Subject: Electric column camera dolly with curved track

Hello,

We supply camera support equipment to film studios. We need a camera dolly with an electric lift column, complete with a section of curved tube track and an arm for low shots. We expect to place 40 outfits a year.

The column ends in the 80 mm Euro mount and lifts 250 kg, centred. On a studio floor the mount should go down to 900 mm or less and up to 1,300 mm or more, in 4 seconds at most. An operator of up to 100 kg rides with the camera, on a seat with a 25 mm pin. For low shots, the lens axis must come within 250 mm of the floor beside the track. That camera and its head weigh up to 30 kg. The head has the 170 mm Mitchell flat base with 72 mm register and half-inch key.

A grip pushes and steers. He must be able to crab, steer one end only, and change between them without tools. Our straight track is 32 x 3 mm steel tube, at 620 and 360 mm gauge. The curve has 620 mm gauge, a centre-line radius of 2.6 m or less, and room for a 1 m move on one section. With camera, seat and steering handle off, the dolly must pass a 700 mm doorway.

Power is 48 V DC from batteries on board, 600 W at most in steady lifting, with 500 full lifts on a charge. If the power fails or a control cable is torn off, the lift must stop and hold.

The whole outfit, with track and camera, should weigh no more than 280 kg. It works in studios and on dry locations. We aim to buy at 45,000 euros, without camera and head.

Which layout do you propose?

Regards

**Design reasoning**

## What the brief settles

Three load cases size the dolly:

- **Lifting:** 250 kg centred, at full speed.
- **Riding:** a 100 kg operator and a 30 kg camera, both on the same side.
- **A knock:** 1 kN on a wheel as it meets a kerb or cable.

The price and 40 outfits a year allow extrusion dies, but no casting patterns or injection moulds. They also allow one motor, so only the lift is driven.

| Choice | Taken | Alternative | Why it loses |
|---|---|---|---|
| Column | two moving stages, 340 mm each | one stage of 680 mm | only 565 mm lies between foot plate and column head |
| Second stage | steel ropes | second screw and motor | adds a drive that the price doesn't allow |
| Weight balance | four gas springs | motor alone | 6.16 kN x 0.11 m/s / 0.85 = 797 W, over the limit |
| Chassis | swinging legs | fixed wide corners | 802 mm across the wheel screws won't pass the door |
| Steering | toothed belts | link rods | rods stop short of a full turn |
| Curve | separate skate frame | the dolly's own track wheels | on this curve they need to stand 5.9 mm wider than the locked legs hold them |

## 680 mm of lift from a low column

The mount stands 800 mm above the floor with the lift down, and 1,480 mm with it up. A ball screw raises the middle stage. Two rope loops run over sheaves in that stage, each tied to the foot plate on one side and to the top stage on the other, so the top stage goes twice as far.

Each moving tube has four hardened runners, 515 mm long, between cam followers on eccentric studs that set the play. The two roller levels are 132 mm apart in the fixed tube and 154 mm in the middle stage. Beyond 171 mm a roller would run off its runner at one end of travel.

Riding is the worst case for the guides: (100 x 0.506 + 30 x 0.668 + 15 x 0.35) x 9.81 = 744 N m, including about 15 kg of low-shot arm. Over 132 mm and two runners that is 2.8 kN per roller, or 3.3 kN as the operator leans out 0.12 m.

## Lifting on 600 W

I allow 51 kg for the top stage and what stays on it, and 26 kg for the middle stage.

- **Load:** (2 x 301 + 26) x 9.81 = 6.16 kN. The gas springs take 4 x 700 N and leave 3.36 kN on the screw.
- **Motor torque:** 3360 x 0.005 / (2π x 0.85) x 21/48 = 1.38 N m, against 1.4 N m rated.
- **Speed:** 3,020 rpm gives 110 mm/s at the middle stage and 220 mm/s at the mount.
- **Power:** 48 V x 11.8 A = 566 W.
- **Ropes:** 301 x 9.81 / 2 = 1.48 kN each, a tenth of their 15 kN strength.

With the mount empty, the gas springs push the stages up. A pair of angular contact bearings therefore takes the screw's thrust both ways.

The spring-applied brake sits on the screw itself, so a broken belt doesn't release the load. It holds 8 N m against 3360 x 0.005 / 2π = 2.7 N m.

## Two gauges and a doorway

Four legs swing 43.5 degrees each way between two 28 mm plates. A 10 mm plunger pin locks each leg, 55 mm from its pivot. The wheel is 191 mm out, so the knock puts 3.5 kN on the pin, or 44 MPa in shear. At the narrow gauge the dolly is 542 mm wide over its wheel screws.

Each corner has two 200 mm studio wheels, with a rocking pair of grooved track wheels between them. Changing from floor to track needs no wheel change.

## Steering that survives the leg swing

A belt in each leg runs from the kingpin to a pulley on the leg's pivot. A ring belt joins the four pivots. All these pulleys have 30 teeth, so a wheel keeps its heading while its leg swings, and the belt length stays the same.

A sliding dog in each kingpin joins the wheel to the belts or frees it. All four in gives crab. One pair out and indexed straight gives steering at one end. All out lets the wheels follow straight track.

## Following the curve

The skate has four trucks, each with two swivelling bogies of four slanted wheels. The left trucks slide 3 mm out and 9 mm in. Straight track needs 6.6 mm of that, so one frame serves both.

The curve has a centre-line radius of 2,340 mm. Clamped stops with rubber buffers end the move on both rails at once. Two stops slip at 1.3 kN together, which slows about 320 kg of ridden outfit at 0.4 g. That is too hard with the mount raised 300 mm and the operator ahead along the track: at seat height he alone adds 0.4 x 100 x 0.85 = 34 kg m about the axles, and even with the ballast named below only 53 - 20 = 33 kg m is left. The stops must slip at a lower force, over a longer slide.

## A camera beside the rails

A welded gooseneck drops outside the housings and carries the head 668 mm from the column. With the mount raised 300 mm on the skate, the lens axis is 216 mm above the floor and the camera's lowest point 30 mm. Lower than that, the camera would strike the floor before the lift ends, so a key on the handset stores a lower limit.

## Forty a year

| Pieces | Material | Process | What it asks of the shape |
|---|---|---|---|
| Column tubes | aluminium 6063-T6 | extruded, milled | constant sections; runner seats milled straight |
| Runners | steel C45 | hardened, ground, chromed | plain bars with screw holes |
| Deck, lower plate, legs | aluminium 6061-T6 | milled | open pockets |
| Leg floors, wheel carriers, sheave carriers, nut plate | aluminium 7075-T6 | milled | strength at bores and pins |
| Kingpins, pivot shafts, axles | 42CrMo4 | turned | round sections on one axis |
| Skate plates, gooseneck sides | aluminium 6061-T6 | laser-cut, welded | flat outlines |
| Covers, skate tray | aluminium 5052-H32 | laser-cut, folded | bend radius above sheet thickness |
| Track | steel S235 | rolled, sawn, laser-cut, welded | tube to match the straight track |
| Tyres, treads | polyurethane rubber | cast on | simple rings |
| Handset case | PA12 | printed | no mould to pay for |

Motor, brake, ball screw, gas springs, bearings, belts, skate wheels, slewing ring, amplifier and battery packs are bought.

## Power and leads

Two 24 V, 9 Ah packs in series feed the amplifier through a breaker and contactor. Apart from the handset's coiled cable and the lead that the low-shot arm's switch will need, all lift wiring stays on the fixed stage, so none of the drive's leads flexes with the lift. The handset's stop loop is normally closed: a torn cable drops the contactor and closes the brake. The camera's lead lies in loose loops on its battery and pays out as the column rises.

## Assembly and service

1. Weld the track and skate, then fit the trucks.
2. Build the legs onto the lower plate, lay the ring belt and close with the deck.
3. Build the column aside: foot plate, screw and motor, then the rigged top stage, the middle tube and the fixed tube.
4. Lower the column through the deck and clamp its flange with three hand screws. It lifts out again for transport or repair.
5. Fit turnstile, seat, gooseneck, head and steering rod.

One knurled screw holds each pack, drive and sensor cover. The control cover has two small screws as well.

## Check against the brief

- **250 kg:** to be tested. The motor needs 1.38 of its rated 1.40 N m before belt and guide friction, so it may have to draw on its short-time reserve. Gas springs of 800 N instead of 700 N must bring the screw's load down to 2.96 kN, and the torque to 1.21 N m.
- **Mount height:** met, 800 to 1,480 mm.
- **Lift time:** met. The 400 mm from 900 to 1,300 mm take 400 / 220 = 1.8 s plus starting and stopping. The full 680 mm takes 3.1 s plus a slow last 20 mm.
- **48 V, 600 W:** missed as drawn. The motor takes 566 W, and brake, contactor, board and sensors up to about 30 W, which leaves 4 W for the amplifier's losses and belt and guide friction. The stronger springs cut the 566 W to 499 W, still to be measured. Starting peaks reach 23 A.
- **500 lifts:** to be tested. 432 Wh at 0.49 Wh a lift gives 880, before standing losses.
- **Stop and hold:** met, 8 against 2.7 N m.
- **Riding operator:** at 620 mm gauge the dolly stays upright: about the wheel line, 100 x 0.196 + 30 x 0.358 + 15 x 0.04 = 31 kg m tips it. The dolly alone, about 140 kg without skate, camera and low-shot arm, holds it with 140 x 0.31 = 43 kg m. An operator leaning out 0.12 m uses up the difference, so 30 kg of ballast low in the chassis must raise the 43 to 53 kg m. Guide stiffness and roller strength are to be tested. At 360 mm gauge this is missed with the seat out sideways; the turnstile's tail and the seat arm must then lie along the track. Sprung pins must lock both there. Only a clamping lever holds the seat post up; if it slackens, the post can drop 203 mm to its circlip, so a clamped collar must sit on it above the turnstile.
- **Low lens:** met, 216 mm. The user must set the lower limit before hanging the camera. If he forgets, it can come down on a foot, so a switch at the Euro mount must sense the low-shot arm, block lowering until a new limit is stored and then let the lift only creep down, as 30 mm is no room for a foot. The switch's lead will flex with the lift and turn with the turnstile.
- **Mounts and seat pin:** met. The Euro mount is 80 mm across, the Mitchell ring 170 mm with a 72 mm bore and a 12.8 mm slot for the half-inch key, and the seat arm has a 25 mm bore.
- **Steering modes:** met, without tools: knurled knobs move the dogs and sprung plungers index the wheels.
- **Gauges and curve:** met. Radius 2.34 m, move 1.18 m.
- **Doorway:** met, 542 mm, with the low-shot arm off and the turnstile's tail turned lengthways.
- **280 kg:** about 240 kg by estimate, 270 kg with the ballast, to be weighed.
- **Dry locations:** met. There are no seals beyond close caps and sealed bearings, so rain needs a cover.
- **45,000 euros:** not costed; quotes for 40 outfits a year must settle it before release. One motor, bought drive parts, laser-cut frames and no moulds for housings serve it.

There are two more weak spots. The skate has no brake, only end stops, so it can roll as the operator climbs on; one truck needs a hand-screwed brake on its rail. The sheaves are just 16.5 rope diameters across, so rope life needs a test. If one rope breaks, the other holds 2.95 kN, a fifth of its strength, and a slack-rope switch at each anchor must stop the lift.

The model that follows still shows the dolly without these changes. Its release waits for the stronger gas springs, ballast, seat pins, seat post collar, softer track stops, skate brake and both kinds of switch.

design.py (build123d, millimetres) builds the pieces and their assembly, and ends with product, the parts list, where each made piece names the folder of its shop programs. Its other words: bodies: what moves as one, the first standing still; joins: how the copies of a body hold; joints: a tree, each at 0 in the pose drawn; stops: copies that meet at the end of a range; couples: gears, screws, belts and cables; followers: pushed along until they touch; springs: their two ends; cables: drawn only; order: each copy with the way it comes from, and how far; show: about six seconds of the product at work; carries: the load of its use; yearly: how many are made in a year; spec: the ratings, loads, sizes and flows of such a product; drives: what moves each axis; tools: tool points with their payload; tolerances: datums, sizes and fits that matter, by piece. Part 1 of 5:

FILE: design.py
"""Electric column camera dolly on a skate frame and curved tube track, with a low-shot gooseneck."""

import math
from collections import defaultdict
from contextlib import contextmanager
from functools import cache

from build123d import *


# ---------------------------------------------------------------- standard sizes
PITCH = {3: 0.5, 4: 0.7, 5: 0.8, 6: 1, 8: 1.25, 10: 1.5, 12: 1.5, 16: 1.5, 20: 1.5}  # from M12 on, fine threads
PANEL_PITCH = {8: 1, 10: 0.75, 12: 0.75, 16: 1}  # of switches and sockets
CLEARANCE = {3: 3.4, 4: 4.5, 5: 5.5, 6: 6.6, 8: 9, 10: 11}
COUNTERBORE = {4: 8, 5: 9.5, 6: 11, 8: 15, 10: 18}
CAP_HEAD = {3: 5.5, 4: 7, 5: 8.5, 6: 10, 8: 13, 10: 16}  # ISO 4762
BUTTON_HEAD = {3: 5.7, 4: 7.6, 5: 9.5, 6: 10.5, 8: 14}  # ISO 7380
SUNK_HEAD = 2.24  # ISO 10642: head diameter over thread diameter
HEX_KEY = {3: 2.5, 4: 3, 5: 4, 6: 5, 8: 6, 10: 8}
NUT = {5: (8, 4.7), 6: (10, 5.2), 8: (13, 6.8)}  # ISO 4032: across flats, height
WASHER_T, HEAVY_WASHER_T = 1.6, 3  # M6: ISO 7089 and DIN 7349
BEARING = {"6002": (15, 32, 9), "6003": (17, 35, 10), "6005": (25, 47, 12), "6804": (20, 32, 7)}
PLUNGERS = {20: (25, 10, 22, 33, 32), 12: (22, 6, 14, 22, 20)}  # thread length, pin and its travel, hexagon, knob diameter and height
LEAD_IN, PRESS, PLAY = 0.5, 0.02, 0.06  # chamfer on seats; a shaft's oversize and undersize
SEAT = {name: (outside - PRESS, width) for name, (_, outside, width) in BEARING.items()}  # the outer rings are pressed in, N7

# ---------------------------------------------------------------- track
GAUGE, CURVE_R = 620, 2340
RAIL_D, RAIL_WALL, RAIL_Z = 32, 3, 65
TRACK_FROM, TRACK_ARC = -51, 78  # one section
SLEEPER_L, SLEEPER_W, SLEEPER_H, SLEEPER_WALL = 720, 30, 20, 2
SLEEPER_ANGLES = [-49.5 + 15 * k for k in range(6)]
SLEEPER_HOLES = (-30, 0, 30)
FOOT_L, FOOT_H, FOOT_POST, FOOT_T = 80, 12, 24, 20
STOP_R, STOP_EAR, STOP_T, STOP_BUFFER_Z = 30, 56, 16, 42  # end stops
STOP_SCREW_X, STOP_GAP = 22, 2
TRAVEL = [-25, 4]  # degrees round the curve, from buffer to buffer

# ---------------------------------------------------------------- skate
SKATE_Z, SKATE_T = 190, 10  # the face that the dolly stands on
SKATE_IN, SKATE_OUT, SKATE_L = 200, 405, 900
BAR_L, BAR_H, BAR_T, BAR_Y = 780, 50, 6, 397
NOTCH_W, NOTCH_H = 64, 28
TRAY_T, TRAY_LIP, TRAY_BEND = 4, 32, 5
FIN_T, FIN_X, POST_X = 10, -45, 158
BEAM_L, BEAM_W, BEAM_T, BOGIE_Y = 300, 40, 20, 125
SWIVEL_D, SWIVEL_L, SWIVEL_FLOAT, SWIVEL_HEAD = 12, 25, 0.2, 9  # ISO 7379 shoulder screw 12 x 25
GAUGE_FLOAT = [-3, 9]  # the left trucks slide across, out and in, to follow the gauge; straight track takes them 6.6 in
PAD_D, PAD_FLOAT = 70, 0.8  # the end float leaves room for a plate that is rolled 0.5 too thick
PAD_H = SWIVEL_L - SKATE_T - PAD_FLOAT
COLLAR_D, COLLAR_H = 30, SWIVEL_L - SKATE_T - SWIVEL_FLOAT
BEAM_Z = SKATE_Z - SKATE_T - PAD_H - BEAM_T
BLOCK_L, BLOCK_W, BLOCK_FACE = 124, 70, 15  # BLOCK_FACE: from the rail's axis to each sloping face
BLOCK_TOP = BEAM_Z - COLLAR_H - RAIL_Z
ROLL_D, ROLL_W, ROLL_Y, ROLL_SLEEVE = 60, 36, 36, 30
POWER_BOX, POWER_AT = (206, 130, 95), (-37, -325)

# ---------------------------------------------------------------- chassis and legs
PLATE_W, PLATE_T, PLATE_R = 440, 28, 30
LOWER_Z, DECK_Z = 396, 502
DECK_TOP = DECK_Z + PLATE_T
WELL_D, DRUM_D, DRUM_PILOT = 254, 278, 2
DRUM_H = DECK_Z - LOWER_Z - PLATE_T + 2 * DRUM_PILOT
DRUM_SCREWS = (45, 90, 135, 225, 270, 315)
PIVOT_XY, PIVOT_D, PIVOT_DEPTH = 175, 15, 14
PIVOT_R = PIVOT_XY * math.sqrt(2)
LEG_L = GAUGE / math.sqrt(2) - PIVOT_R
LEG_Z, LEG_H, LEG_W, LEG_END = 425, 75, 76, 238
LEG_TOP = LEG_Z + LEG_H
LEG_ANGLES = (45, 135, 225, 315)
NARROW_GAUGE = 360
SWING = math.degrees(math.acos((NARROW_GAUGE / 2 - PIVOT_XY) / LEG_L)) - 45
FLOOR_W, FLOOR_T, BELT_ROOM_W, BELT_ROOM_H = 60, 28, 54, 48
SPIGOT_D, SPIGOT_H, SPIGOT_BORE, RING_D, RING_FLANGE = 60, 9, 50, 66, 1.6  # the leg has 0.4 of end play
LOCK_R, LOCK_M, LOCK_SEAT, STOP_PIN_R, STOP_PIN_D = 55, 20, 3.5, 22, 8  # leg lock and swing stop
SECTOR_W, SECTOR_T, SECTOR_NECK = 26, 12, 40  # the arc that takes the lock pin
SIDE_SCREWS, SIDE_SCREW_Z, SIDE_SOCKET = (57, 125), 19, (85, 56)
PIVOT_CAP_D, PIVOT_CAP_H = 56, 8
HANDLE_W, HANDLE_H, HANDLE_T, HANDLE_OUT, HANDLE_ARM, HANDLE_TOP = 120, 75, 16, 40, 20, 472
HANDLE_SCREW_Y = 22
BRAKE_KNOB_Z, INDEX_Z = 479, 482
SOCKET_D, SOCKET_H, SOCKET_NUT, KINGPIN_D = 46, 75, 20, 20
SOCKET_GROOVE, SOCKET_RIM = (42, 8), 4  # accessories latch in it

# ---------------------------------------------------------------- steering: 5M belts with carbon cords, 12 wide
BELT_PITCH, BELT_W, BELT_BACK, PITCH_LINE, PULLEY_TEETH = 5, 12, 1.3, 0.57, 30
PITCH_R = BELT_PITCH * PULLEY_TEETH / (2 * math.pi)
LEG_BELT_TEETH, RING_BELT_TEETH = 107, 311
PULLEY_Z, PULLEY_H = 455, 15
PULLEY_SEAT, PULLEY_BORE, PULLEY_FLOAT = 23, 34, 0.2
SLEEVE_Z = PULLEY_Z + PULLEY_H + PULLEY_FLOAT
CLUTCH_D, CLUTCH_Z, CLUTCH_L, CLUTCH_TRAVEL = 12, 398, 67, 7  # a sliding dog in each kingpin; heights with it engaged
DOG_D, DOG_L, DOG_Z, CLUTCH_KNOB, CLUTCH_KNOB_Z = 6, 32, 458, (16, 22), 415.5
DOG_SLOT_H = DOG_D + 0.5
COLLAR_R = 18  # of the kingpin, between wheel carrier and leg
TWIN_Z, TWIN_H = 456, 65
RING_BELT_Z, CHANNEL_IN, CHANNEL_W, CHANNEL_H = 515.3, 195, 11, 20
IDLER_D, IDLER_STUD, IDLER_WEB, IDLER_SLIDE, IDLER_SLOT = 16, 16, 5, 5, 6.2  # cam followers KR16, which tighten the belts
LEG_IDLER, RING_IDLER = (LEG_L / 2, 15.9), (-184.8, 105)
LEG_IDLER_SLIDE = LEG_IDLER[1] + IDLER_SLIDE / 2
KEY_W, KEY_L, KEY_Z, KEY_DEPTH, KEYWAY_TO = 6, 20, 481.5, 3.5, 12.8  # DIN 6885 on a 20 shaft
TANG_D, TANG_W, TANG_TOP = 16, 10, 538

# ---------------------------------------------------------------- wheel units
TYRE_D, TYRE_W, TYRE_OUT, HUB_D = 200, 40, 88, 160
HUB_BOSS_D, HUB_RIM, HUB_WEB = 56, 10, 10
AXLE_Z, AXLE_D = SKATE_Z + TYRE_D / 2, 17
CARRIER_W, CARRIER_LOW, CARRIER_TOP, TONGUE_W, CROSS_PIN_Z = 54, 343, 400, 28, 362
KINGPIN_LOW = 350
SPACER_D, SPACER_L = 22, 18
HUB_IN = CARRIER_W / 2 + SPACER_L
AXLE_HALF = HUB_IN + 2 * BEARING["6003"][2] + SPACER_L
TRACK_D, TRACK_W, TRACK_FLANGE, TRACK_CORE, TRACK_ROOT = 100, 52, 4, 64, 80
TRACK_Y, TRACK_DROP = 65, 18
CHEEK_T, CHEEK_IN = 8, 27.5
ROCK_PIN_Z, ROCK_HOLE = 23, 16
ROCK = 2 * math.degrees(math.asin((ROCK_HOLE - 8) / 4 / ROCK_PIN_Z))
BRAKE_ANGLE, BRAKE_OUT, BRAKE_L, BRAKE_H, BRAKE_T = 150, 54, 77, 25, 12
BRAKE_TAKE_UP = 5  # under the brake screw's head
SHOE_L, SHOE_W, SHOE_H, SHOE_BEVEL, SHOE_BITE = 160, 20, 25, 7, 0.5  # parking brake; heights from the axle
SHOE_Z, SHOE_SCREW_Z, JAW_FLOOR, JAW_OUT, JAW_TOP, JAW_SEAT = 67, 83, 52, 86, 100, 2
SHOE_Y = round((TYRE_D / 2 - SHOE_BITE) * math.sqrt(2) - SHOE_BEVEL - SHOE_Z, 1)
SHOE_SPRING = {"wire": 1, "outer": 11.5, "active_coils": 6, "free_length": 28, "fitted_length": round(SHOE_Y - JAW_FLOOR + JAW_SEAT, 1)}

# ---------------------------------------------------------------- column; heights with the lift down
STROKE, LIFT = 340, 150  # of the middle stage; the top stage goes twice as far
OVERRUN = 2  # from each end of the stroke, where its switch acts, to the buffer
COLUMN_TURN = 45  # its flats face the legs
FIXED_OUT, FIXED_IN = (121, 111), (101, 105)  # octagons: from the axis to the flats and to the corners' faces
MIDDLE_OUT, MIDDLE_IN = (88, 101), (79, 95)
TOP_OUT, TOP_IN = 45, (36, 41.5)
FIXED_Z, FIXED_TOP, MIDDLE_Z, MIDDLE_TOP, TOP_Z, TOP_TOP = 303, 847, 328, 870, 348, 868
RUNNER_W, RUNNER_H, RUNNER_L, RUNNER_SEAT, RUNNER_SINK = 15, 11, 515, 1, 6.5
RUNNER_SCREWS = [17.5 + 120 * k for k in range(5)]
MIDDLE_RUNNER_Z = 345
ROLLER_D, ROLLER_W, ROLLER_STUD = 19, 12, 19  # cam followers 19 x 11 on eccentric studs, which set the play of the guides
ROLLER_GRIP, ROLLER_NUT_ROOM = 11, 19
ROLLER_Y = (RUNNER_W + ROLLER_D) / 2
FIXED_ROLLERS, MIDDLE_ROLLERS = (700, 832), (700, 854)
END_SCREW_R = 111
FLANGE_R, FLANGE_T, LOBE_R = 185, 32, 21
FLANGE_CLAMPS, FLANGE_KNOB, FLANGE_DOWEL = [(0, -184), (0, 184)], (184, -58), (-160, 50)
FLANGE_SCREW_Z, FLANGE_GRIP = DECK_TOP + FLANGE_T / 2, 24
TOP_RING_D, TOP_RING_T = 280, 13
CAP_W, CAP_T, CAP_R, CAP_SCREW = 200, 12, 28, (83.5, 32)
FOOT_PLATE_T, PAN_H, PAN_SCREW, FOOT_DOWEL = 28, 30, (108, 22), (111, -20)
FOOT_Z = FIXED_Z - FOOT_PLATE_T
NUT_PLATE_T, NUT_PLATE_SCREW_Y = 14, 19
BAR_W, BAR_THICK, BAR_TOP, BAR_SHORT, BAR_LONG = 52, 21, 868, 686, 350  # roller and pulley carriers
BAR_SCREWS, BAR_LOW_SCREW = (722, 839), 440
SHEAVE_D, SHEAVE_RIM, SHEAVE_W, SHEAVE_ZS, SHEAVE_WEB, ROPE_D, ROPE_X = 66, 70, 10, (378, 802), 8, 4, 64.5
SHEAVE_ROOM = SHEAVE_RIM / 2 + 1
SHEAVE_PIN_D, SHEAVE_PIN_HEAD, SHEAVE_GAP, SHEAVE_CLIP = 30, 35, 0.5, (23.9, 1.3)  # DIN 471 groove
SWAGE_D, SWAGE_L = 8, 13  # the stops that are swaged on the ropes
CLAMP_Z, CLAMP_W, CLAMP_FOOT, CLAMP_WINDOW, CLAMP_ROOF = 405.5, 10, 10, (13, 15), 5
CLAMP_H = CLAMP_FOOT + CLAMP_WINDOW[1] + CLAMP_ROOF
ANCHOR_D, ANCHOR_SPREAD, YOKE_Z, YOKE_L, YOKE_T = 6, 18, 755, 27, 10
GAS_R, GAS_TUBE, GAS_ROD, GAS_STROKE, GAS_BODY = 78, 22, 10, 425, 482
BUFFER_R, BUFFER_D, BUFFER_L = 60, 25, MIDDLE_Z - FIXED_Z
SCREW_D, SCREW_LEAD, NUT_D, NUT_L, NUT_FLANGE, NUT_PCD = 20, 5, 36, 41, 10, 47  # DIN 69051 20 x 5
NUT_HOLES = (0, 45, 135, 180, 225, 315)
SCREW_STOP, STOP_RING_T, STOP_WASHER_T = MIDDLE_Z + NUT_L + STROKE + OVERRUN, 8, 10
THRUST_D, THRUST_H, RETAINER_D, RETAINER_T, RETAINER_PCD = 35, 22, 62, 6, 48  # a pair of 7202
RETAINER_GAP = 0.7  # the pair stands proud of its seat, so that the retainer clamps even the narrowest
MOTOR_R, MOTOR_D, MOTOR_L, MOTOR_SEAT, MOTOR_PCD, MOTOR_PILOT = 152, 76, 200, 8, 56, 32
MOTOR_Z = FOOT_Z + MOTOR_SEAT
HOLD_D, HOLD_H, HOLD_BORE, HOLD_SEAT, HOLD_HEAD = 96, 18, 47, 6, 4.2  # the holding brake, on the ball screw itself
HOLD_PCD, HOLD_SCREWS, HOLD_LEAD = 86, (0, 120, 240), -135
HOLD_Z = FOOT_Z + HOLD_SEAT - HOLD_H
DRIVE_Z, DRIVE_H, DRIVE_BELT_W, SCREW_TEETH, MOTOR_TEETH, DRIVE_BELT_TEETH = 249.5, 13, 9, 48, 21, 96  # 5M
DRIVE_SHAFT_D, SCREW_END_L, DRIVE_KEY_W, DRIVE_KEY_X, SCREW_KEY_L, MOTOR_KEY_L = 12, 24.5, 4, 3.5, 22, 10  # DIN 6885
LIMIT_LEAD = 1.5  # the switches stand 1 mm off a runner, and change over with its end this far above their axes; trimmed by screwing them in or out
LIMIT_ZS = (MIDDLE_RUNNER_Z - LIMIT_LEAD, MIDDLE_RUNNER_Z + STROKE - LIMIT_LEAD)
ENCODER_Z, ENCODER_WHEEL, ENCODER_Y, ENCODER_D, ENCODER_FLOAT = 766, 72, 6, 22, 1.5
GUIDE_D, GUIDE_L, GUIDE_SPREAD = 6, 20, 24  # the encoder's bracket slides on two ISO 7379 shoulder screws
ENCODER_SPRING = {"wire": 0.7, "outer": 8.2, "active_coils": 4, "free_length": 14, "fitted_length": 8.5}
ENCODER_X = MIDDLE_OUT[0] + RUNNER_H - RUNNER_SEAT + ENCODER_WHEEL / 2 - 0.2

# ---------------------------------------------------------------- housings: width, depth
BOX_Z, BOX_H, BOX_T, BOX_BEND, BOX_SHIFT, BACK_T = 704, 272, 2, 3, -15, 6
CONTROL_BOX, PACK_BOX, DRIVE_BOX = (170, 73), (145, 53), (110, 58)
DRIVE_POST_L, BACK_SCREW_Z = 75, 112
WINDOW, WINDOW_Y, PANEL_OUT, PANEL_T, PANEL_POST_X = (134, 42), -107, 51, 2, 72
SELECTOR_X = 64
COVER_CORNERS = [(s * 68, 120) for s in (-1, 1)]
DOCK, DOCK_SCREW_X, PACK_PLAY, PACK_PAD, PACK_PAD_Y = (136, 14, 9), 40, 1.5, (100, 20, 6), 90  # the packs plug onto a contact strip, under foam pads
PACK_T = PACK_BOX[1] - BOX_T - BACK_T - 4
GUARD_AT, GUARD_HOLES = (42, -122), 42  # diode and fuse of the charging socket
PANEL_SWITCH_X, PANEL_LAMP_X, PANEL_SOCKET_X = -36, -4, 30
BOARD_W, BOARD_H, BOARD_Y, BOARD_HOLE_IN, BOARD_STAND = 140, 84, 60, 5, 8
CONTACTOR_AT, CONTACTOR_HOLES = (0, -45), 56
AMPLIFIER, AMPLIFIER_Y, RESISTOR_Y = (76, 100, 25), 60, -70
DUCT_W, DUCT_T, DUCT_SCREWS = 20, 10, (-110, 0)
MOTOR_GRIP, CORD_LOOP = (-3, LOWER_Z - 10), (-14, 7)  # cord grip
HANDSET_SOCKET, SOCKET_HOLE = (-46, 32), 16.2  # in the drive cover's side: up, and out from the column
CABLE_NOTCH, CABLE_Y, DRIVE_WINDOW, DRIVE_WINDOW_Y, FLANGE_NOTCH = (18, 64), -52, (64, 30), -32, (16, 60)  # cable ways
BOARD_PLUGS = {"encoder": (-54, -33), "upper limit": (-41.5, -33), "lower limit": (-28.5, -33), "handset": (-10.5, -33), "amplifier": (9, -33), "brake": (24.5, -33),
               "contactor": (36, -33), "lamp": (45, -33), "supply": (54.5, -34), "speed": (-60, -12), "ramp": (60, -12)}

# ---------------------------------------------------------------- turnstile, seat arm, gooseneck
HEAD_T, HEAD_PLUG, HEAD_HUB, HEAD_SCREW = 20, 36, 43, (16, 18)
SLEW_IN, SLEW_OUT, SLEW_H, SLEW_PCDS = 55, 120, 15, (65, 105)  # crossed roller bearing of the size of RU85
SLEW_Z = TOP_TOP + HEAD_T
TURN_Z, TURN_T, TURN_ANGLE = SLEW_Z + SLEW_H, 40, -66
TURN_R, TURN_NOSE, TURN_NOSE_W, TURN_TAIL, TURN_TAIL_R, TURN_BORE = 66, 165, 44, 310, 36, 80  # the seat post circles 24 outside the housings
BAND_D, BAND_Z, BAND_H, BAND_SLIT, LUG_X, LUG_Y, BAND_SCREW_X = 68, 4, 22, 6, -46, 11, -40  # the turnstile's band brake
BAND_LEVER, BAND_SCREW, BAND_THREAD = 63, 35, 25  # lengths
EURO_D, EURO_H, EURO_FLANGE_D, EURO_FLANGE, EURO_PCD = 80, 47, 108, 5, 94  # Euro mount, 80 mm
EURO_Z = TURN_Z + TURN_T
EURO_GROOVE_Z, EURO_GROOVE_D = 24, 76
EURO_SCREWS = [30 + 60 * k for k in range(6)]
POST_D, POST_Z, POST_L, POST_FOOT, POST_GROOVE, POST_LEVER = 40, 776, 376, 8, (36, 9), 120
POST_CLIP, POST_CLIP_END = (37.5, 1.85), 4  # DIN 471 groove
SEAT_L, SEAT_H, SEAT_W, SEAT_ANGLE = 196, 56, 44, 211
NECK_ANGLE, NECK_W, NECK_T = 20, 64, 12
NECK_Z, NECK_HEAD_H, NECK_HEAD_R = EURO_Z + EURO_FLANGE, 80, 62
NECK_IN, NECK_OUT, NECK_LOW, NECK_ARM_H, REACH = 278, 360, -616, 48, 668  # heights from NECK_Z
NECK_WEBS = [(200, -14, -22), (300, -125, 90), (319, -285, 90), (300, -470, 90), (470, -592, 0)]  # out, up, slope
NECK_KNOB = NECK_WEBS[2][:2]
MITCHELL_D, MITCHELL_BORE = 170, 72  # Mitchell flat base
MITCHELL_KEY = (12.7, 6)  # its half-inch locating key, wide and high
TAIL_X, TAIL_R, TAIL_Z, TAIL_T, TAIL_SPIGOT = -122, 50, 12, 24, (64, 44)

# ---------------------------------------------------------------- camera head; heights from the Mitchell face
TILT_Z, LENS_X, LENS_Z, LENS_FRONT = -142, -18, -416, -358
CRADLE_X = (-96, -74)
COUPLER_D, COUPLER_FROM, COUPLER_TO = 18, Vector(-148, -155, 1000), Vector(-110, -155, 1105)  # in the camera's lead, where it hangs beside the column
COUPLER_L = (COUPLER_TO - COUPLER_FROM).length

# ---------------------------------------------------------------- steering rod and handset
ROD_D, ROD_Z, ROD_TOP = 32, LEG_TOP + 1 + SOCKET_NUT, 950
GRIP_T, GRIP_FROM, GRIP_TO, GRIP_W, GRIP_SOCKET = 20, -150, 75, 110, 222
MOUNT_X, MOUNT_W, MOUNT_H, MOUNT_SCREWS = (-46, 39), 44, 88, (-28, 27)
HANDSET_L, HANDSET_W, HANDSET_H, HANDSET_Z, HANDSET_CAP, HANDSET_WALL = 166, 60, 48, 1033, 8, 3
HANDSET_SCREWS = [(y, z) for y in (-24, 24) for z in (-18, 18)]
ROCKER_X, ESTOP_X, OUTLET_X = -34, -120, -84
LIMIT_KEY_XS = (-64, -88)  # keys that store the lift's lower and upper limit

UP, DOWN = (0, 0, 1), (0, 0, -1)
LOW = (Align.CENTER, Align.CENTER, Align.MIN)
HIGH = (Align.CENTER, Align.CENTER, Align.MAX)
CUT = Mode.SUBTRACT
QUARTERS = (0, 90, 180, 270)


# ================================================================ sketches and features that many pieces share
def on(x, y, z, normal=UP):
    """A place on a face, its z pointing out of that face."""
    return Plane((x, y, z), z_dir=normal).location


def flip(place, z=0):
    return place * Pos(0, 0, z) * Rot(180, 0, 0)


def polar(r, angle):
    return r * math.cos(math.radians(angle)), r * math.sin(math.radians(angle))


def ring_of(r, angles, z=0, normal=UP):
    return [on(*polar(r, a), z, normal) for a in angles]


def round_column(x, ys, zs, way=1, faces=QUARTERS):
    """Places on the flats of a column tube, x from its axis, looking outward (way 1) or inward."""
    return [Rot(0, 0, a) * on(x, y, z, (way, 0, 0)) for a in faces for z in zs for y in ys]


def outline(*corners, plane=Plane.XY):
    """A closed sketch through (x, y); a third number rounds that corner, or chamfers it if negative."""
    with BuildSketch(plane) as sketch:
        Polygon(*[corner[:2] for corner in corners], align=None)
        for x, y, size in (corner for corner in corners if len(corner) > 2 and corner[2]):
            vertex = sketch.vertices().sort_by_distance((x, y, 0))[0]
            if size > 0:
                fillet(vertex, size)
            else:
                chamfer(vertex, -size)
    return sketch.sketch


def octagon(size, grow=0, radius=6):
    flat, corner = size[0] + grow, size[1] + grow
    half = corner * math.sqrt(2) - flat
    reach, spread = math.hypot(flat, half), math.degrees(math.atan2(half, flat))
    return outline(*[(*polar(reach, a + s * spread), radius) for a in QUARTERS for s in (-1, 1)])


def lathe(*corners, mode=Mode.ADD):
    """Revolves the half section through (r, z) about Z."""
    add(revolve(outline(*corners, plane=Plane.XZ), Axis.Z, mode=Mode.PRIVATE), mode=mode)


def steps(z, *rows, edge=LEAD_IN):
    """The outer corners of a stepped shaft from z upward: rows of (diameter, length), outside edges chamfered."""
    corners = []
    for k, (d, length) in enumerate(rows):
        below, above = rows[k - 1][0] if k else 0, rows[k + 1][0] if k + 1 < len(rows) else 0
        corners += [(d / 2, z, -edge * (d - below > 2.2 * edge and length > 2.2 * edge)),
                    (d / 2, z + length, -edge * (d - above > 2.2 * edge and length > 2.2 * edge))]
        z += length
    return corners


def shaft(z, *rows, bore=0, edge=LEAD_IN):
    corners = steps(z, *rows, edge=edge)
    lead = -LEAD_IN * (bore > 0 and corners[-1][1] - z > 3 and min(d for d, _ in rows) - bore > 3)
    lathe((bore / 2, z, lead), *corners, (bore / 2, corners[-1][1], lead))


def relief(m):
    """The undercut between an outside thread and its shoulder."""
    return m - 1.6 * PITCH[m], 2 * PITCH[m]


@cache
def cutter(*corners):
    with BuildPart() as tool:
        lathe((0, 0), *corners)
    return tool.part


def drilled(d, depth):
    add(cutter((d / 2, 0), (d / 2, -depth), (0, -depth)), mode=CUT)


def seat(d, depth):
    """A flat-bottomed or through bore with a lead-in."""
    add(cutter((d / 2 + LEAD_IN, 0), (d / 2, -LEAD_IN), (d / 2, -depth), (0, -depth)), mode=CUT)


def tapped(m, depth):
    """A blind thread; the tap drill runs on by two pitches and ends in its point."""
    r, end = round(m - PITCH[m], 1) / 2, depth + 2 * PITCH[m]
    add(cutter((m / 2, 0), (m / 2, -depth), (r, -depth), (r, -end), (0, -end - r * math.tan(math.radians(20)))), mode=CUT)


def pointed(d, depth):
    """A blind hole that ends in the drill's point."""
    add(cutter((d / 2, 0), (d / 2, -depth), (0, -depth - d / 2 * math.tan(math.radians(20)))), mode=CUT)


def cleared(m, depth):
    drilled(CLEARANCE[m], depth)


def countersunk(m, depth):
    head, r = SUNK_HEAD * m / 2, CLEARANCE[m] / 2
    add(cutter((head, 0), (r, r - head), (r, -depth), (0, -depth)), mode=CUT)


def counterbored(m, depth, sink):
    head, r = COUNTERBORE[m] / 2, CLEARANCE[m] / 2
    add(cutter((head, 0), (head, -sink), (r, -sink), (r, -depth), (0, -depth)), mode=CUT)


def bevel(part, size, *heights):
    """Chamfers the outer edge of the flat faces at these heights."""
    faces = [f for f in part.faces().filter_by(Plane.XY) if any(abs(f.center().Z - z) < 1e-6 for z in heights)]
    chamfer([e for f in faces for e in f.outer_wire().edges()], size)


def wraps(discs):
    """How a band lies on discs (x, y, r), listed counter-clockwise: centre, r, first angle and sweep. A negative r presses on its back."""
    normals = [math.degrees(math.atan2(y1 - y0, x1 - x0) - math.acos((r0 - r1) / math.hypot(x1 - x0, y1 - y0)))
               for (x0, y0, r0), (x1, y1, r1) in zip(discs, discs[1:] + discs[:1])]
    return [(Vector(x, y), r, normals[k - 1], (normals[k] - normals[k - 1]) % 360 - 360 * (r < 0)) for k, (x, y, r) in enumerate(discs)]


def hull(*discs):
    """The sketch that a band takes round the discs."""
    with BuildSketch() as sketch:
        with BuildLine():
            arcs = [ThreePointArc(*[centre + polar(r, first + sweep * t) for t in (0, 0.5, 1)]) for centre, r, first, sweep in wraps(discs)]
            for arc, following in zip(arcs, arcs[1:] + arcs[:1]):
                Line(arc @ 1, following @ 0)
        make_face()
    return sketch.sketch


def hex_socket(z, flats, depth):
    with BuildSketch(Plane.XY.offset(z)) as socket:
        RegularPolygon(flats / 2, 6, major_radius=False)
    extrude(socket.sketch, amount=-depth, mode=CUT)


def key_slot(width, length, x, z, depth, mode=CUT):
    """A round-ended slot along Z, from x outward."""
    with BuildSketch(Plane.YZ.offset(x)) as slot:
        with Locations((0, z)):
            SlotOverall(length, width, rotation=90)
    extrude(slot.sketch, amount=depth, mode=mode)


def coil_spring(wire, outer, fitted_length, **_):
    return ring(outer - 2 * wire, outer, fitted_length)


def spacer(d, bore, length):
    with BuildPart() as part:
        shaft(0, (d, length), bore=bore, edge=0.3)
    return part.part


# ================================================================ hole patterns that a piece and its screws share
TRUCK_RADII = [math.sqrt((CURVE_R + s * GAUGE / 2) ** 2 - ROLL_Y ** 2 - BOGIE_Y ** 2) for s in (-1, 1)]
TRUCK_OFFSETS = [math.sqrt(r * r - (GAUGE / 2) ** 2) for r in TRUCK_RADII]
CURVE_X, TRUCK_X = -sum(TRUCK_OFFSETS) / 2, (TRUCK_OFFSETS[1] - TRUCK_OFFSETS[0]) / 2
ROLL_AXLES = [Rot(0, 45 * s, 0) * on(-s * BLOCK_FACE, y, (RAIL_D + ROLL_D) / 2, (s, 0, 0)) for s in (-1, 1) for y in (-ROLL_Y, ROLL_Y)]
PIVOTS = [Rot(0, 0, a) * Pos(PIVOT_R, 0, 0) for a in LEG_ANGLES]
DRUM_R = (WELL_D + DRUM_D) / 4
LEG_SIDE_HOLES = [on(x, s * LEG_W / 2, SIDE_SCREW_Z, (0, s, 0)) for s in (-1, 1) for x in SIDE_SCREWS]
HANDLE_HOLES = [on(0, s * HANDLE_SCREW_Y, -HANDLE_ARM / 2, (1, 0, 0)) for s in (-1, 1)]
BRAKE_FACE = Pos(-TRACK_Y, -TRACK_DROP) * Rot(0, 0, BRAKE_ANGLE) * Plane((BRAKE_OUT, 0, 0), x_dir=UP, z_dir=(1, 0, 0)).location
MOTOR_SPOT = Rot(0, 0, -COLUMN_TURN) * Pos(MOTOR_R, 0, 0)
DIAGONALS = [a + 45 for a in QUARTERS]
ROPE_FACES, PLAIN_FACES = (0, 180), (90, 270)
PAN_HOLES = [Rot(0, 0, a) * on(*PAN_SCREW, 0, DOWN) for a in QUARTERS]
FOOT_DOWELS = [Rot(0, 0, a) * Pos(*FOOT_DOWEL) for a in ROPE_FACES]
CAP_HOLES = [Rot(0, 0, a) * Pos(CAP_SCREW[0], s * CAP_SCREW[1]) for a in QUARTERS for s in (-1, 1)]
SLEW_ANGLES = [22.5 + 45 * k for k in range(8)]
CLAMP_Y, YOKE_Y = -SHEAVE_D / 2, SHEAVE_D / 2
ANCHOR_XS = (-ANCHOR_SPREAD / 2, ANCHOR_SPREAD / 2)
ANCHOR_SPOTS = [Rot(0, 0, a) * Pos(ROPE_X + x, YOKE_Y) for a in ROPE_FACES for x in ANCHOR_XS]
BOARD_HOLES = [(sx * (BOARD_W / 2 - BOARD_HOLE_IN), sy * (BOARD_H / 2 - BOARD_HOLE_IN)) for sx in (-1, 1) for sy in (-1, 1)]
BACK_HOLES = [(-BOX_SHIFT, s * BACK_SCREW_Z) for s in (-1, 1)]
BRACKET_HOLES = [(ENCODER_Y - BOX_SHIFT + 15, ENCODER_Z - BOX_Z + s * GUIDE_SPREAD) for s in (-1, 1)]
AMPLIFIER_HOLES = [(-22, AMPLIFIER_Y + s * 44) for s in (-1, 1)]
RESISTOR_HOLES = [(s * 32, RESISTOR_Y) for s in (-1, 1)]
CONTACTOR_SCREWS = [(CONTACTOR_AT[0] + s * CONTACTOR_HOLES / 2, CONTACTOR_AT[1]) for s in (-1, 1)]
PANEL_POSTS = [(s * PANEL_POST_X, WINDOW_Y) for s in (-1, 1)]
GUARD_SCREWS = [(GUARD_AT[0] + s * GUARD_HOLES / 2, GUARD_AT[1]) for s in (-1, 1)]
DOCK_SCREWS = [(s * DOCK_SCREW_X, CABLE_Y) for s in (-1, 1)]
SOCKET_PLACE = on(-DRIVE_BOX[0] / 2, *HANDSET_SOCKET, (-1, 0, 0))
TURN_BRAKE, TURN_FRICTION = (Plane((BAND_SCREW_X, s * LUG_Y, BAND_Z + BAND_H / 2), x_dir=(-1, 0, 0), z_dir=(0, s, 0)).location for s in (1, -1))
POST_CLAMP = Pos(-TURN_TAIL, 0) * Rot(0, 0, POST_LEVER)


# ================================================================ track
def rail(radius):
    with BuildPart() as part:
        with BuildSketch(Plane.XZ):
            with Locations((radius, 0)):
                Circle(RAIL_D / 2)
                Circle(RAIL_D / 2 - RAIL_WALL, mode=CUT)
        revolve(axis=Axis.Z, revolution_arc=TRACK_ARC)
    return part.part


def make_inner_rail():
    return rail(CURVE_R - GAUGE / 2)


def make_outer_rail():
    return rail(CURVE_R + GAUGE / 2)


def make_rail_pin():
    """Lines up the next section of track."""
    bore = RAIL_D - 2 * RAIL_WALL
    with BuildPart() as part:
        lathe((0, -15), (bore / 2 - 0.3, -15, -1), (bore / 2 - 0.3, 0), (RAIL_D / 2, 0), (RAIL_D / 2, 4), (bore / 2 - 0.3, 4), (bore / 2 - 0.3, 22), (8, 34), (0, 34))
    return part.part


def make_sleeper():
    with BuildPart() as part:
        with BuildSketch(Plane.YZ):
            RectangleRounded(SLEEPER_W, SLEEPER_H, 3)
            RectangleRounded(SLEEPER_W - 2 * SLEEPER_WALL, SLEEPER_H - 2 * SLEEPER_WALL, 3 - SLEEPER_WALL, mode=CUT)
        extrude(amount=SLEEPER_L / 2, both=True)
        with Locations(*[(x, 0, SLEEPER_H / 2) for x in SLEEPER_HOLES]):
            drilled(6, SLEEPER_H)
    return part.part


def make_rail_foot():
    high = RAIL_Z - SLEEPER_H
    half = [(FOOT_L / 2, 0), (FOOT_L / 2, FOOT_H, 2), (FOOT_POST / 2, FOOT_H, 3), (FOOT_POST / 2, high)]
    with BuildPart() as part:
        with BuildSketch():
            add(outline(*half, *[(-x, *rest) for x, *rest in half[::-1]]))
            with Locations((0, high)):
                Circle(RAIL_D / 2, mode=CUT)
        extrude(amount=FOOT_T)
    return part.part


def stop_half(*half):
    """One half of a clamp on the rail. With its screws at 1 N m it slips at 650 N, so a pair brakes the ridden dolly at 0.4 g."""
    with BuildPart() as part:
        with BuildSketch():
            add(outline((STOP_R, STOP_GAP / 2), *half, *[(-x, *rest) for x, *rest in half[::-1]], (-STOP_R, STOP_GAP / 2)))
            Circle(RAIL_D / 2 + 0.1, mode=CUT)
        extrude(amount=STOP_T)
    return part.part


def make_track_stop():
    with BuildPart() as part:
        add(stop_half((STOP_R, 12, 4), (14, STOP_R + 2, 6), (14, STOP_EAR, 8)))
        with Locations((0, STOP_BUFFER_Z, STOP_T)):
            drilled(6, STOP_T)
        with Locations(*[on(s * STOP_SCREW_X, STOP_GAP / 2, STOP_T / 2, (0, -1, 0)) for s in (-1, 1)]):
            tapped(6, 12)
    return part.part


def make_track_stop_cap():
    with BuildPart() as part:
        add(stop_half((STOP_R, STOP_R, 3)))
        with Locations(*[on(s * STOP_SCREW_X, STOP_R, STOP_T / 2, (0, 1, 0)) for s in (-1, 1)]):
            cleared(6, STOP_R)
    return part.part


# ================================================================ skate
def skate_plate_outline():
    return outline((SKATE_IN, -SKATE_L / 2, 5), (SKATE_OUT, -SKATE_L / 2, 10), (SKATE_OUT, SKATE_L / 2, 10), (SKATE_IN, SKATE_L / 2, 5))


def make_skate_plate():
    with BuildPart() as part:
        extrude(skate_plate_outline(), amount=SKATE_T, dir=UP)
        with Locations(*[(TRUCK_X, s * GAUGE / 2, SKATE_T) for s in (-1, 1)]):
            drilled(SWIVEL_D + 0.1, SKATE_T)
    return part.part


def make_slotted_skate_plate():
    with BuildPart() as part:
        with BuildSketch():
            add(skate_plate_outline())
            with Locations(*[(TRUCK_X - sum(GAUGE_FLOAT) / 2, s * GAUGE / 2) for s in (-1, 1)]):
                SlotCenterToCenter(GAUGE_FLOAT[1] - GAUGE_FLOAT[0] - 0.4, SWIVEL_D + 0.4, mode=CUT)
        extrude(amount=SKATE_T)
    return part.part


def make_skate_bar():
    """Chocks the tyres; the track wheels look out through its notches."""
    notch = [(NOTCH_W / 2, BAR_H, 3), (NOTCH_W / 2, BAR_H - NOTCH_H, 8), (-NOTCH_W / 2, BAR_H - NOTCH_H, 8), (-NOTCH_W / 2, BAR_H, 3)]
    with BuildPart() as part:
        extrude(outline((-BAR_L / 2, 0), (BAR_L / 2, 0), (BAR_L / 2, BAR_H, 10),
                        *[(s * GAUGE / 2 + x, y, r) for s in (1, -1) for x, y, r in notch], (-BAR_L / 2, BAR_H, 10)), amount=BAR_T, dir=UP)
    return part.part


def make_skate_tray():
    out, inside = SKATE_IN, SKATE_IN - TRAY_T
    section = outline((-out, -TRAY_LIP), (-inside, -TRAY_LIP), (-inside, -TRAY_T, TRAY_BEND), (inside, -TRAY_T, TRAY_BEND), (inside, -TRAY_LIP),
                      (out, -TRAY_LIP), (out, 0, TRAY_BEND + TRAY_T), (-out, 0, TRAY_BEND + TRAY_T), plane=Plane.XZ)
    with BuildPart() as part:
        extrude(section, amount=BAR_Y + BAR_T, both=True)
    return part.part


def make_skate_fin():
    with BuildPart() as part:
        extrude(outline((0, 0), (0, -103, 3), (28, -103, 3), (56, -20, 10), (56, 0)), amount=FIN_T, dir=UP)
    return part.part


def make_skate_post():
    with BuildPart() as part:
        extrude(outline((0, 0), (0, -93, 3), (31, -93, 3), (31, 0)), amount=FIN_T, dir=UP)
    return part.part


def make_truck_beam():
    with BuildPart() as part:
        with BuildSketch():
            SlotOverall(BEAM_L, BEAM_W, rotation=90)
        extrude(amount=BEAM_T)
        bevel(part, 1, 0, BEAM_T)
        with Locations((0, 0, BEAM_T)):
            drilled(10, BEAM_T)
        with Locations(*[(0, s * BOGIE_Y, BEAM_T) for s in (-1, 1)]):
            drilled(SWIVEL_D + 0.1, BEAM_T)
            drilled(20, BEAM_T - SKATE_T)
    return part.part


def make_swivel_collar():
    return spacer(COLLAR_D, SWIVEL_D + 0.1, COLLAR_H)


def make_truck_pad():
    """Wide enough for the truck to slide under the rail's side force without cocking."""
    return spacer(PAD_D, SWIVEL_D + 0.1, PAD_H)


def make_truck_block():
    """Its sloping faces carry two pairs of wheels that straddle the rail."""
    apex = BLOCK_FACE * math.sqrt(2)
    section = outline((-3, apex + 3), (3, apex + 3), (BLOCK_W / 2, apex + BLOCK_W / 2), (BLOCK_W / 2, BLOCK_TOP), (-BLOCK_W / 2, BLOCK_TOP), (-BLOCK_W / 2, apex + BLOCK_W / 2), plane=Plane.XZ)
    with BuildPart() as part:
        extrude(section, amount=BLOCK_L / 2, both=True)
        with Locations(*ROLL_AXLES):
            tapped(8, 17)
        with Locations((0, 0, BLOCK_TOP)):
            tapped(10, 19)
    return part.part


# ================================================================ chassis
def well():
    """The opening that the column and its motor drop through."""
    with BuildSketch() as sketch:
        Circle(WELL_D / 2)
        with Locations((MOTOR_R / 2, 0)):
            SlotCenterToCenter(MOTOR_R, MOTOR_D + 4)
    return sketch.sketch


def chassis_plate():
    with BuildPart() as part:
        with BuildSketch():
            RectangleRounded(PLATE_W, PLATE_W, PLATE_R)
            add(well(), mode=CUT)
        extrude(amount=PLATE_T)
        bevel(part, 1.5, 0, PLATE_T)
    return part.part


def make_lower_plate():
    with BuildPart() as part:
        add(chassis_plate())
        with Locations((0, 0, PLATE_T)):
            drilled(DRUM_D + 0.1, DRUM_PILOT)
        with Locations(*ring_of(DRUM_R, DRUM_SCREWS, 0, DOWN)):
            counterbored(6, PLATE_T, 7)
        with Locations(*PIVOTS):
            with Locations((0, 0, PLATE_T)):
                seat(PIVOT_D, PIVOT_DEPTH)
            with Locations(on(0, 0, 0, DOWN)):
                countersunk(8, PLATE_T)
            with Locations(on(-LOCK_R, 0, 0, DOWN)):
                drilled(LOCK_M, PLATE_T)
                drilled(LOCK_M + 10, LOCK_SEAT)
            with Locations((STOP_PIN_R, 0, PLATE_T)):
                drilled(STOP_PIN_D - PRESS, PLATE_T)
    return part.part


def make_deck():
    """The belt that links the four legs runs in the channel in its underside."""
    island = [(x, y) for a in QUARTERS for x, y, _ in (Vector(CHANNEL_IN, s * PIVOT_XY).rotate(Axis.Z, a) for s in (-1, 1))]
    island.insert(5, (RING_IDLER[0] + IDLER_D + IDLER_SLIDE, RING_IDLER[1], 10))  # a bay for the idler
    with BuildPart() as part:
        add(chassis_plate())
        with BuildSketch():
            RectangleRounded(2 * (CHANNEL_IN + CHANNEL_W), 2 * (CHANNEL_IN + CHANNEL_W), CHANNEL_IN + CHANNEL_W - PIVOT_XY)
            add(outline(*island), mode=CUT)
            with Locations(*PIVOTS):
                Circle(SPIGOT_BORE / 2 + 3)
        extrude(amount=CHANNEL_H, mode=CUT)
        with BuildSketch():
            with Locations(RING_IDLER):
                SlotCenterToCenter(2 * IDLER_SLIDE, IDLER_SLOT)
        extrude(amount=PLATE_T, mode=CUT)
        with Locations(on(0, 0, 0, DOWN)):
            drilled(DRUM_D + 0.1, DRUM_PILOT)
        with Locations(*PIVOTS):
            with Locations(on(0, 0, 0, DOWN)):
                drilled(RING_D + 0.2, SPIGOT_H - RING_FLANGE + 0.5)
            with Locations(on(0, 0, CHANNEL_H, DOWN)):
                seat(PIVOT_D, PLATE_T)
        with Locations(*ring_of(DRUM_R, DRUM_SCREWS, PLATE_T)):
            counterbored(6, PLATE_T, 7)
        with Locations(*[(*xy, PLATE_T) for xy in (*FLANGE_CLAMPS, FLANGE_KNOB)]):
            drilled(10, PLATE_T)
        with Locations((*FLANGE_DOWEL, PLATE_T)):
            drilled(8 - PRESS, PLATE_T)
    return part.part


def make_drum():
    with BuildPart() as part:
        shaft(0, (DRUM_D, DRUM_H), bore=WELL_D)
        with Locations((DRUM_R, 0, 0)):
            Box(DRUM_D / 4, MOTOR_D + 4, DRUM_H, align=LOW, mode=CUT)  # the motor's way
        with Locations(*ring_of(DRUM_R, DRUM_SCREWS, DRUM_H), *ring_of(DRUM_R, DRUM_SCREWS, 0, DOWN)):
            tapped(6, 18)
    return part.part


PIVOT_Z = LOWER_Z + PLATE_T - PIVOT_DEPTH


def make_pivot_shaft():
    collar = 2.5
    with BuildPart() as part:
        shaft(0, (PIVOT_D - 0.03, TWIN_Z - collar - PIVOT_Z), (19, collar), (PIVOT_D, DECK_TOP - TWIN_Z))
        with Locations((0, 0, DECK_TOP - PIVOT_Z), on(0, 0, 0, DOWN)):
            tapped(8, 20)
    return part.part


def make_pivot_spacer():
    """Between the inner rings of the twin pulley's bearings."""
    return spacer(19, PIVOT_D + 0.1, TWIN_H - 2 * BEARING["6002"][2])


def make_pivot_cap():
    with BuildPart() as part:
        shaft(0, (PIVOT_CAP_D, PIVOT_CAP_H), edge=1)
        with Locations((0, 0, PIVOT_CAP_H)):
            countersunk(8, PIVOT_CAP_H)
    return part.part


def make_pivot_ring():
    """Plain bearing between the leg's spigot and the deck."""
    with BuildPart() as part:
        shaft(0, (LEG_W - 2, RING_FLANGE), (RING_D + 0.2, SPIGOT_H - RING_FLANGE), bore=SPIGOT_D + 0.1)
    return part.part


def pitch_radius(teeth):
    return BELT_PITCH * teeth / (2 * math.pi)


def pulley_section(teeth=PULLEY_TEETH):
    tip = round(pitch_radius(teeth) - PITCH_LINE, 2)
    with BuildSketch() as sketch:
        Circle(tip)
        with PolarLocations(tip - 0.45, teeth):
            Circle(1.6, mode=CUT)
    return sketch.sketch


def make_twin_pulley():
    """Takes the leg's belt below and the ring belt above, so that the leg swings at one belt length."""
    outside, width = SEAT["6002"]
    with BuildPart() as part:
        extrude(pulley_section(), amount=TWIN_H)
        with Locations((0, 0, TWIN_H), on(0, 0, 0, DOWN)):
            seat(outside, width)
        with Locations((0, 0, TWIN_H)):
            drilled(28, TWIN_H)
    return part.part


# ================================================================ legs
def leg_slot(width):
    with BuildSketch() as sketch:
        with Locations((LEG_L / 2, 0)):
            SlotCenterToCenter(LEG_L, width)
    return sketch.sketch


def make_leg():
    with BuildPart() as part:
        with BuildSketch() as plan:
            Circle(LEG_W / 2)
            Rectangle(LEG_END, LEG_W, align=(Align.MIN, Align.CENTER))
            fillet(plan.vertices().group_by(Axis.X)[-1], 4)
        extrude(amount=LEG_H)
        extrude(leg_slot(FLOOR_W + 0.1), amount=FLOOR_T, mode=CUT)
        Box(LEG_W, SECTOR_NECK + 14, SECTOR_T + 0.5, align=(Align.MAX, Align.CENTER, Align.MIN), mode=CUT)
        bevel(part, 1.5, 0, LEG_H)
        shaft(LEG_H - 1, (SPIGOT_D, SPIGOT_H + 1))
        extrude(leg_slot(BELT_ROOM_W), amount=BELT_ROOM_H, mode=CUT)
        with Locations((0, 0, LEG_H + SPIGOT_H)):
            drilled(SPIGOT_BORE, LEG_H)
        with Locations((LEG_L, 0, LEG_H)):
            seat(SEAT["6804"][0], LEG_H)
        with Locations(*LEG_SIDE_HOLES):
            cleared(6, 10)
        with Locations(*[on(SIDE_SOCKET[0], s * LEG_W / 2, SIDE_SOCKET[1], (0, s, 0)) for s in (-1, 1)]):
            tapped(8, 12)  # accessory threads
        with Locations(on(LEG_L, LEG_W / 2, BRAKE_KNOB_Z - LEG_Z, (0, 1, 0))):
            drilled(8, LEG_W / 2)
        with Locations(on(LEG_L, -LEG_W / 2, INDEX_Z - LEG_Z, (0, -1, 0))):
            drilled(12, LEG_W / 2)
        with Locations(*[Pos(LEG_END, 0, HANDLE_TOP - LEG_Z) * hole for hole in HANDLE_HOLES]):
            tapped(6, 14)
    return part.part


def make_leg_floor():
    """Closes the leg from below and carries the kingpin's thrust bearing. A knock of 1 kN on the wheel puts 3.5 kN on the lock pin."""
    outside, width = SEAT["6005"]
    with BuildPart() as part:
        extrude(leg_slot(FLOOR_W), amount=FLOOR_T)
        bevel(part, LEAD_IN, FLOOR_T)
        with BuildSketch() as sector:
            with BuildLine():
                holes = CenterArc((0, 0), LOCK_R, 180 - SWING, 2 * SWING)
            SlotArc(holes, SECTOR_W)
            Rectangle(LOCK_R, SECTOR_NECK, align=(Align.MAX, Align.CENTER))
            Circle(FLOOR_W / 2)
            fillet([v for v in sector.vertices() if abs(abs(v.Y) - SECTOR_NECK / 2) < 1e-6], 4.5)
        extrude(amount=SECTOR_T)
        with Locations(on(0, 0, 0, DOWN)):
            seat(PIVOT_D + 2, FLOOR_T)
        with Locations(on(LEG_L, 0, 0, DOWN)):
            seat(outside, width)
            drilled(40, FLOOR_T)
        with Locations(*ring_of(LOCK_R, (180 - SWING, 180, 180 + SWING), 0, DOWN)):
            seat(PLUNGERS[LOCK_M][1] + 0.1, SECTOR_T)
        with BuildSketch():
            with BuildLine():
                swing = CenterArc((0, 0), STOP_PIN_R, -SWING, 2 * SWING)
            SlotArc(swing, STOP_PIN_D + 0.1)
        extrude(amount=6, mode=CUT)
        for width, depth in ((IDLER_SLOT, FLOOR_T), (15, FLOOR_T - IDLER_WEB)):  # the idler's stud and its nut, on either side
            with BuildSketch():
                with Locations((LEG_IDLER[0], 0)):
                    SlotCenterToCenter(2 * LEG_IDLER_SLIDE, width, rotation=90)
            extrude(amount=depth, mode=CUT)
        with Locations(*[hole * Pos(0, 0, (FLOOR_W - LEG_W) / 2) for hole in LEG_SIDE_HOLES]):
            tapped(6, 14)
    return part.part


def make_loop_handle():
    with BuildPart() as part:
        with BuildSketch(Plane.YZ.offset(HANDLE_OUT)):
            with Locations((0, -HANDLE_H / 2)):
                RectangleRounded(HANDLE_W, HANDLE_H, 14)
            with Locations((0, -HANDLE_H / 2 - 3)):
                RectangleRounded(HANDLE_W - 44, HANDLE_H - 36, 12, mode=CUT)
        extrude(amount=-HANDLE_T)
        chamfer(part.faces().sort_by(Axis.X)[-1].edges(), 1.5)
        with BuildSketch(Plane.YZ):
            with Locations((0, -HANDLE_ARM / 2)):
                RectangleRounded(LEG_W - 8, HANDLE_ARM, 3)
        extrude(amount=HANDLE_OUT - HANDLE_T)
        with Locations(*[Pos(HANDLE_OUT, 0, 0) * hole for hole in HANDLE_HOLES]):
            counterbored(6, HANDLE_OUT, 12)
    return part.part


SLEEVE_D = 30
KNOB_SHANK = LEG_W / 2 - SLEEVE_D / 2 + 1
CLUTCH_BORE_L = CLUTCH_Z + CLUTCH_L + 2 - KINGPIN_LOW

def make_steering_brake_knob():
    """Its tip squeezes the index sleeve."""
    with BuildPart() as part:
        shaft(-KNOB_SHANK, (8, KNOB_SHANK - relief(8)[1]), relief(8), (50, 34), edge=1)
        with Locations((0, 0, 14)):
            with Locations((0, 20), (0, -20)):
                Box(60, 30, 20, align=LOW, mode=CUT)
    return part.part


def make_kingpin():
    """A slip fit in the wheel carrier, so that it turns into line for the spring pin. The clutch rod slides in its bore."""
    thread = SOCKET_NUT + 1 - relief(KINGPIN_D)[1]
    with BuildPart() as part:
        shaft(KINGPIN_LOW, (25 - 2 * PRESS, CARRIER_TOP - KINGPIN_LOW), (2 * COLLAR_R, LEG_Z - 1 - CARRIER_TOP), (31, 1), (25 + PRESS / 2, PULLEY_Z - LEG_Z), (PULLEY_SEAT, SLEEVE_Z - PULLEY_Z),
              (KINGPIN_D, LEG_TOP - 1 - SLEEVE_Z), relief(KINGPIN_D), (KINGPIN_D, thread), (TANG_D, TANG_TOP - LEG_TOP - SOCKET_NUT))
        with Locations(*[(s * (TANG_W / 2 + 5), 0, TANG_TOP) for s in (-1, 1)]):
            Box(10, 20, TANG_TOP - ROD_Z, align=HIGH, mode=CUT)
        with BuildSketch(Plane.XZ.offset(KEY_DEPTH - KINGPIN_D / 2)):
            with Locations((0, KEY_Z)):
                SlotOverall(KEY_L, KEY_W, rotation=90)
        extrude(amount=-KEY_W, mode=CUT)
        with Locations(on(0, 0, KINGPIN_LOW, DOWN)):
            pointed(CLUTCH_D + 0.1, CLUTCH_BORE_L)
        key_slot(DOG_D + 0.1, DOG_D + CLUTCH_TRAVEL, -COLLAR_R, DOG_Z - CLUTCH_TRAVEL / 2, 2 * COLLAR_R)
        key_slot(CLEARANCE[5], CLEARANCE[5] + CLUTCH_TRAVEL, -COLLAR_R, CLUTCH_KNOB_Z - CLUTCH_TRAVEL / 2, COLLAR_R)
        with Locations(on(0, -15, CROSS_PIN_Z, (0, -1, 0))):
            drilled(8, 30)
        lathe((0, TANG_TOP), (2, TANG_TOP), (0, TANG_TOP - 2), mode=CUT)  # the tailstock's centre
    return part.part


def make_clutch_rod():
    """Up, its dog joins the wheel to the steering belts, at one angle in a half turn; down, the wheel is free of them.
    All four up: crab. One pair down and indexed straight: front or rear steering. All down: the wheels follow a track."""
    with BuildPart() as part:
        shaft(CLUTCH_Z, (CLUTCH_D, CLUTCH_L))
        for z, d in ((DOG_Z, DOG_D - PRESS), (CLUTCH_KNOB_Z, 5)):
            with Locations(on(-CLUTCH_D / 2, 0, z, (-1, 0, 0))):
                drilled(d, CLUTCH_D)
    return part.part


CLUTCH_SHANK = COLLAR_R + CLUTCH_D / 2 - 1


def make_clutch_knob():
    """Knurled: moves the clutch rod, and clamps it to the kingpin at either end of its slot."""
    with BuildPart() as part:
        shaft(-CLUTCH_SHANK, (5, CLUTCH_SHANK - relief(5)[1]), relief(5), CLUTCH_KNOB)
    return part.part


def turned_clutch_hub():
    return spacer(PULLEY_BORE + 2 * PRESS, PULLEY_SEAT + PLAY, PULLEY_H)


def make_clutch_hub():
    """Runs free on the kingpin; knurled, and pressed into the pulley with its slot set to the teeth by a gauge."""
    with BuildPart() as part:
        add(turned_clutch_hub())
        Box(2 * PULLEY_BORE, DOG_D + PLAY, DOG_SLOT_H, align=LOW, mode=CUT)
    return part.part


SLEEVE_H = LEG_TOP - BEARING["6804"][2] - SLEEVE_Z
INDEX_HOLES = [*DIAGONALS, 135 - SWING, 225 + SWING]


def make_index_sleeve():
    """The plunger finds straight ahead and sideways in four holes at the wide gauge, and straight ahead in two more at the narrow one."""
    with BuildPart() as part:
        shaft(0, (SLEEVE_D, SLEEVE_H - 1), (23.5, 1), bore=20.02)
        Box(KEYWAY_TO, KEY_W, SLEEVE_H, align=(Align.MIN, Align.CENTER, Align.MIN), mode=CUT)
        with Locations(*round_column(SLEEVE_D / 2, [0], [INDEX_Z - SLEEVE_Z], faces=INDEX_HOLES)):
            drilled(6.1, 8)
    return part.part


def make_corner_socket():
    """The socket for the steering rod, and the kingpin's nut: it clamps the upper bearing and the index sleeve on their shoulder, and stays tight in use."""
    with BuildPart() as part:
        shaft(0, (23.5, 1), (SOCKET_D, SOCKET_H - SOCKET_GROOVE[1] - SOCKET_RIM), SOCKET_GROOVE, (SOCKET_D, SOCKET_RIM), edge=1)
        with Locations((0, 0, SOCKET_H + 1)):
            seat(ROD_D + 0.2, SOCKET_H - SOCKET_NUT)
            drilled(KINGPIN_D, SOCKET_H + 1)
        with Locations(*round_column(SOCKET_D / 2, [0], [SOCKET_NUT / 2], faces=ROPE_FACES)):
            pointed(6, 5)  # for a hook spanner
    return part.part


# ================================================================ wheel units
def wheel_carrier(*jaw):
    low, top = CARRIER_LOW - AXLE_Z, CARRIER_TOP - AXLE_Z
    half = [(TONGUE_W / 2, 0), (TONGUE_W / 2, low, 10.5), (CARRIER_W / 2, low, 2), (CARRIER_W / 2, top, 2)]
    with BuildPart() as part:
        with BuildSketch(Plane.YZ):
            add(outline(*half[:2], *(jaw or half[2:3]), half[3], *[(-y, *rest) for y, *rest in half[::-1]]))
            Circle(TONGUE_W / 2)
        extrude(amount=CARRIER_W / 2, both=True)
        with Locations(on(CARRIER_W / 2, 0, 0, (1, 0, 0))):
            seat(AXLE_D, CARRIER_W)
        with Locations(on(CARRIER_W / 2, 0, ROCK_PIN_Z, (1, 0, 0))):
            drilled(8 - PRESS, CARRIER_W)
        with Locations(on(0, -CARRIER_W / 2, CROSS_PIN_Z - AXLE_Z, (0, -1, 0))):
            drilled(8, CARRIER_W / 2 + JAW_FLOOR + 7)
        with Locations((0, 0, top)):
            seat(25, CARRIER_TOP - KINGPIN_LOW + 2)
    return part.part


def make_wheel_carrier():
    return wheel_carrier()


def make_rear_wheel_carrier():
    """Its jaw guides the parking brake's shoe."""
    roof = SHOE_Z + SHOE_H + 0.2
    with BuildPart() as part:
        add(wheel_carrier((JAW_OUT, CARRIER_LOW - AXLE_Z, 2), (JAW_OUT, SHOE_Z, 1), (JAW_FLOOR, SHOE_Z, 10.5), (JAW_FLOOR, roof, 10.5), (JAW_OUT, roof, 1), (JAW_OUT, JAW_TOP, 2)))
        with Locations(on(0, JAW_FLOOR + 10, SHOE_SCREW_Z, (0, 1, 0))):
            drilled(SHOE_SPRING["outer"] + 0.5, 10 + JAW_SEAT)
        with Locations(on(0, JAW_FLOOR - JAW_SEAT, SHOE_SCREW_Z, (0, 1, 0))):
            tapped(8, 20)
    return part.part


SHOE_SECTION = [(SHOE_BEVEL, 0), (SHOE_W, 0), (SHOE_W, SHOE_H), (0, SHOE_H), (0, SHOE_BEVEL)]


def make_parking_shoe():
    """Its knob draws the bevel onto both tyres of a corner, with 2 kN: they then skid before they turn."""
    with BuildPart() as part:
        extrude(outline(*SHOE_SECTION, plane=Plane.YZ), amount=SHOE_L / 2, both=True)
        with Locations(on(0, SHOE_W, SHOE_SCREW_Z - SHOE_Z, (0, 1, 0))):
            cleared(8, SHOE_W)
    return part.part


def make_shoe_spring():
    """Lifts the shoe off the tyres as its knob is backed off."""
    return coil_spring(**SHOE_SPRING)


def make_wheel_axle():
    half = AXLE_HALF - 0.3
    with BuildPart() as part:
        shaft(-half, (AXLE_D - 0.01, 2 * half))
        with Locations((0, 0, half), on(0, 0, -half, DOWN)):
            tapped(8, 19)
    return part.part
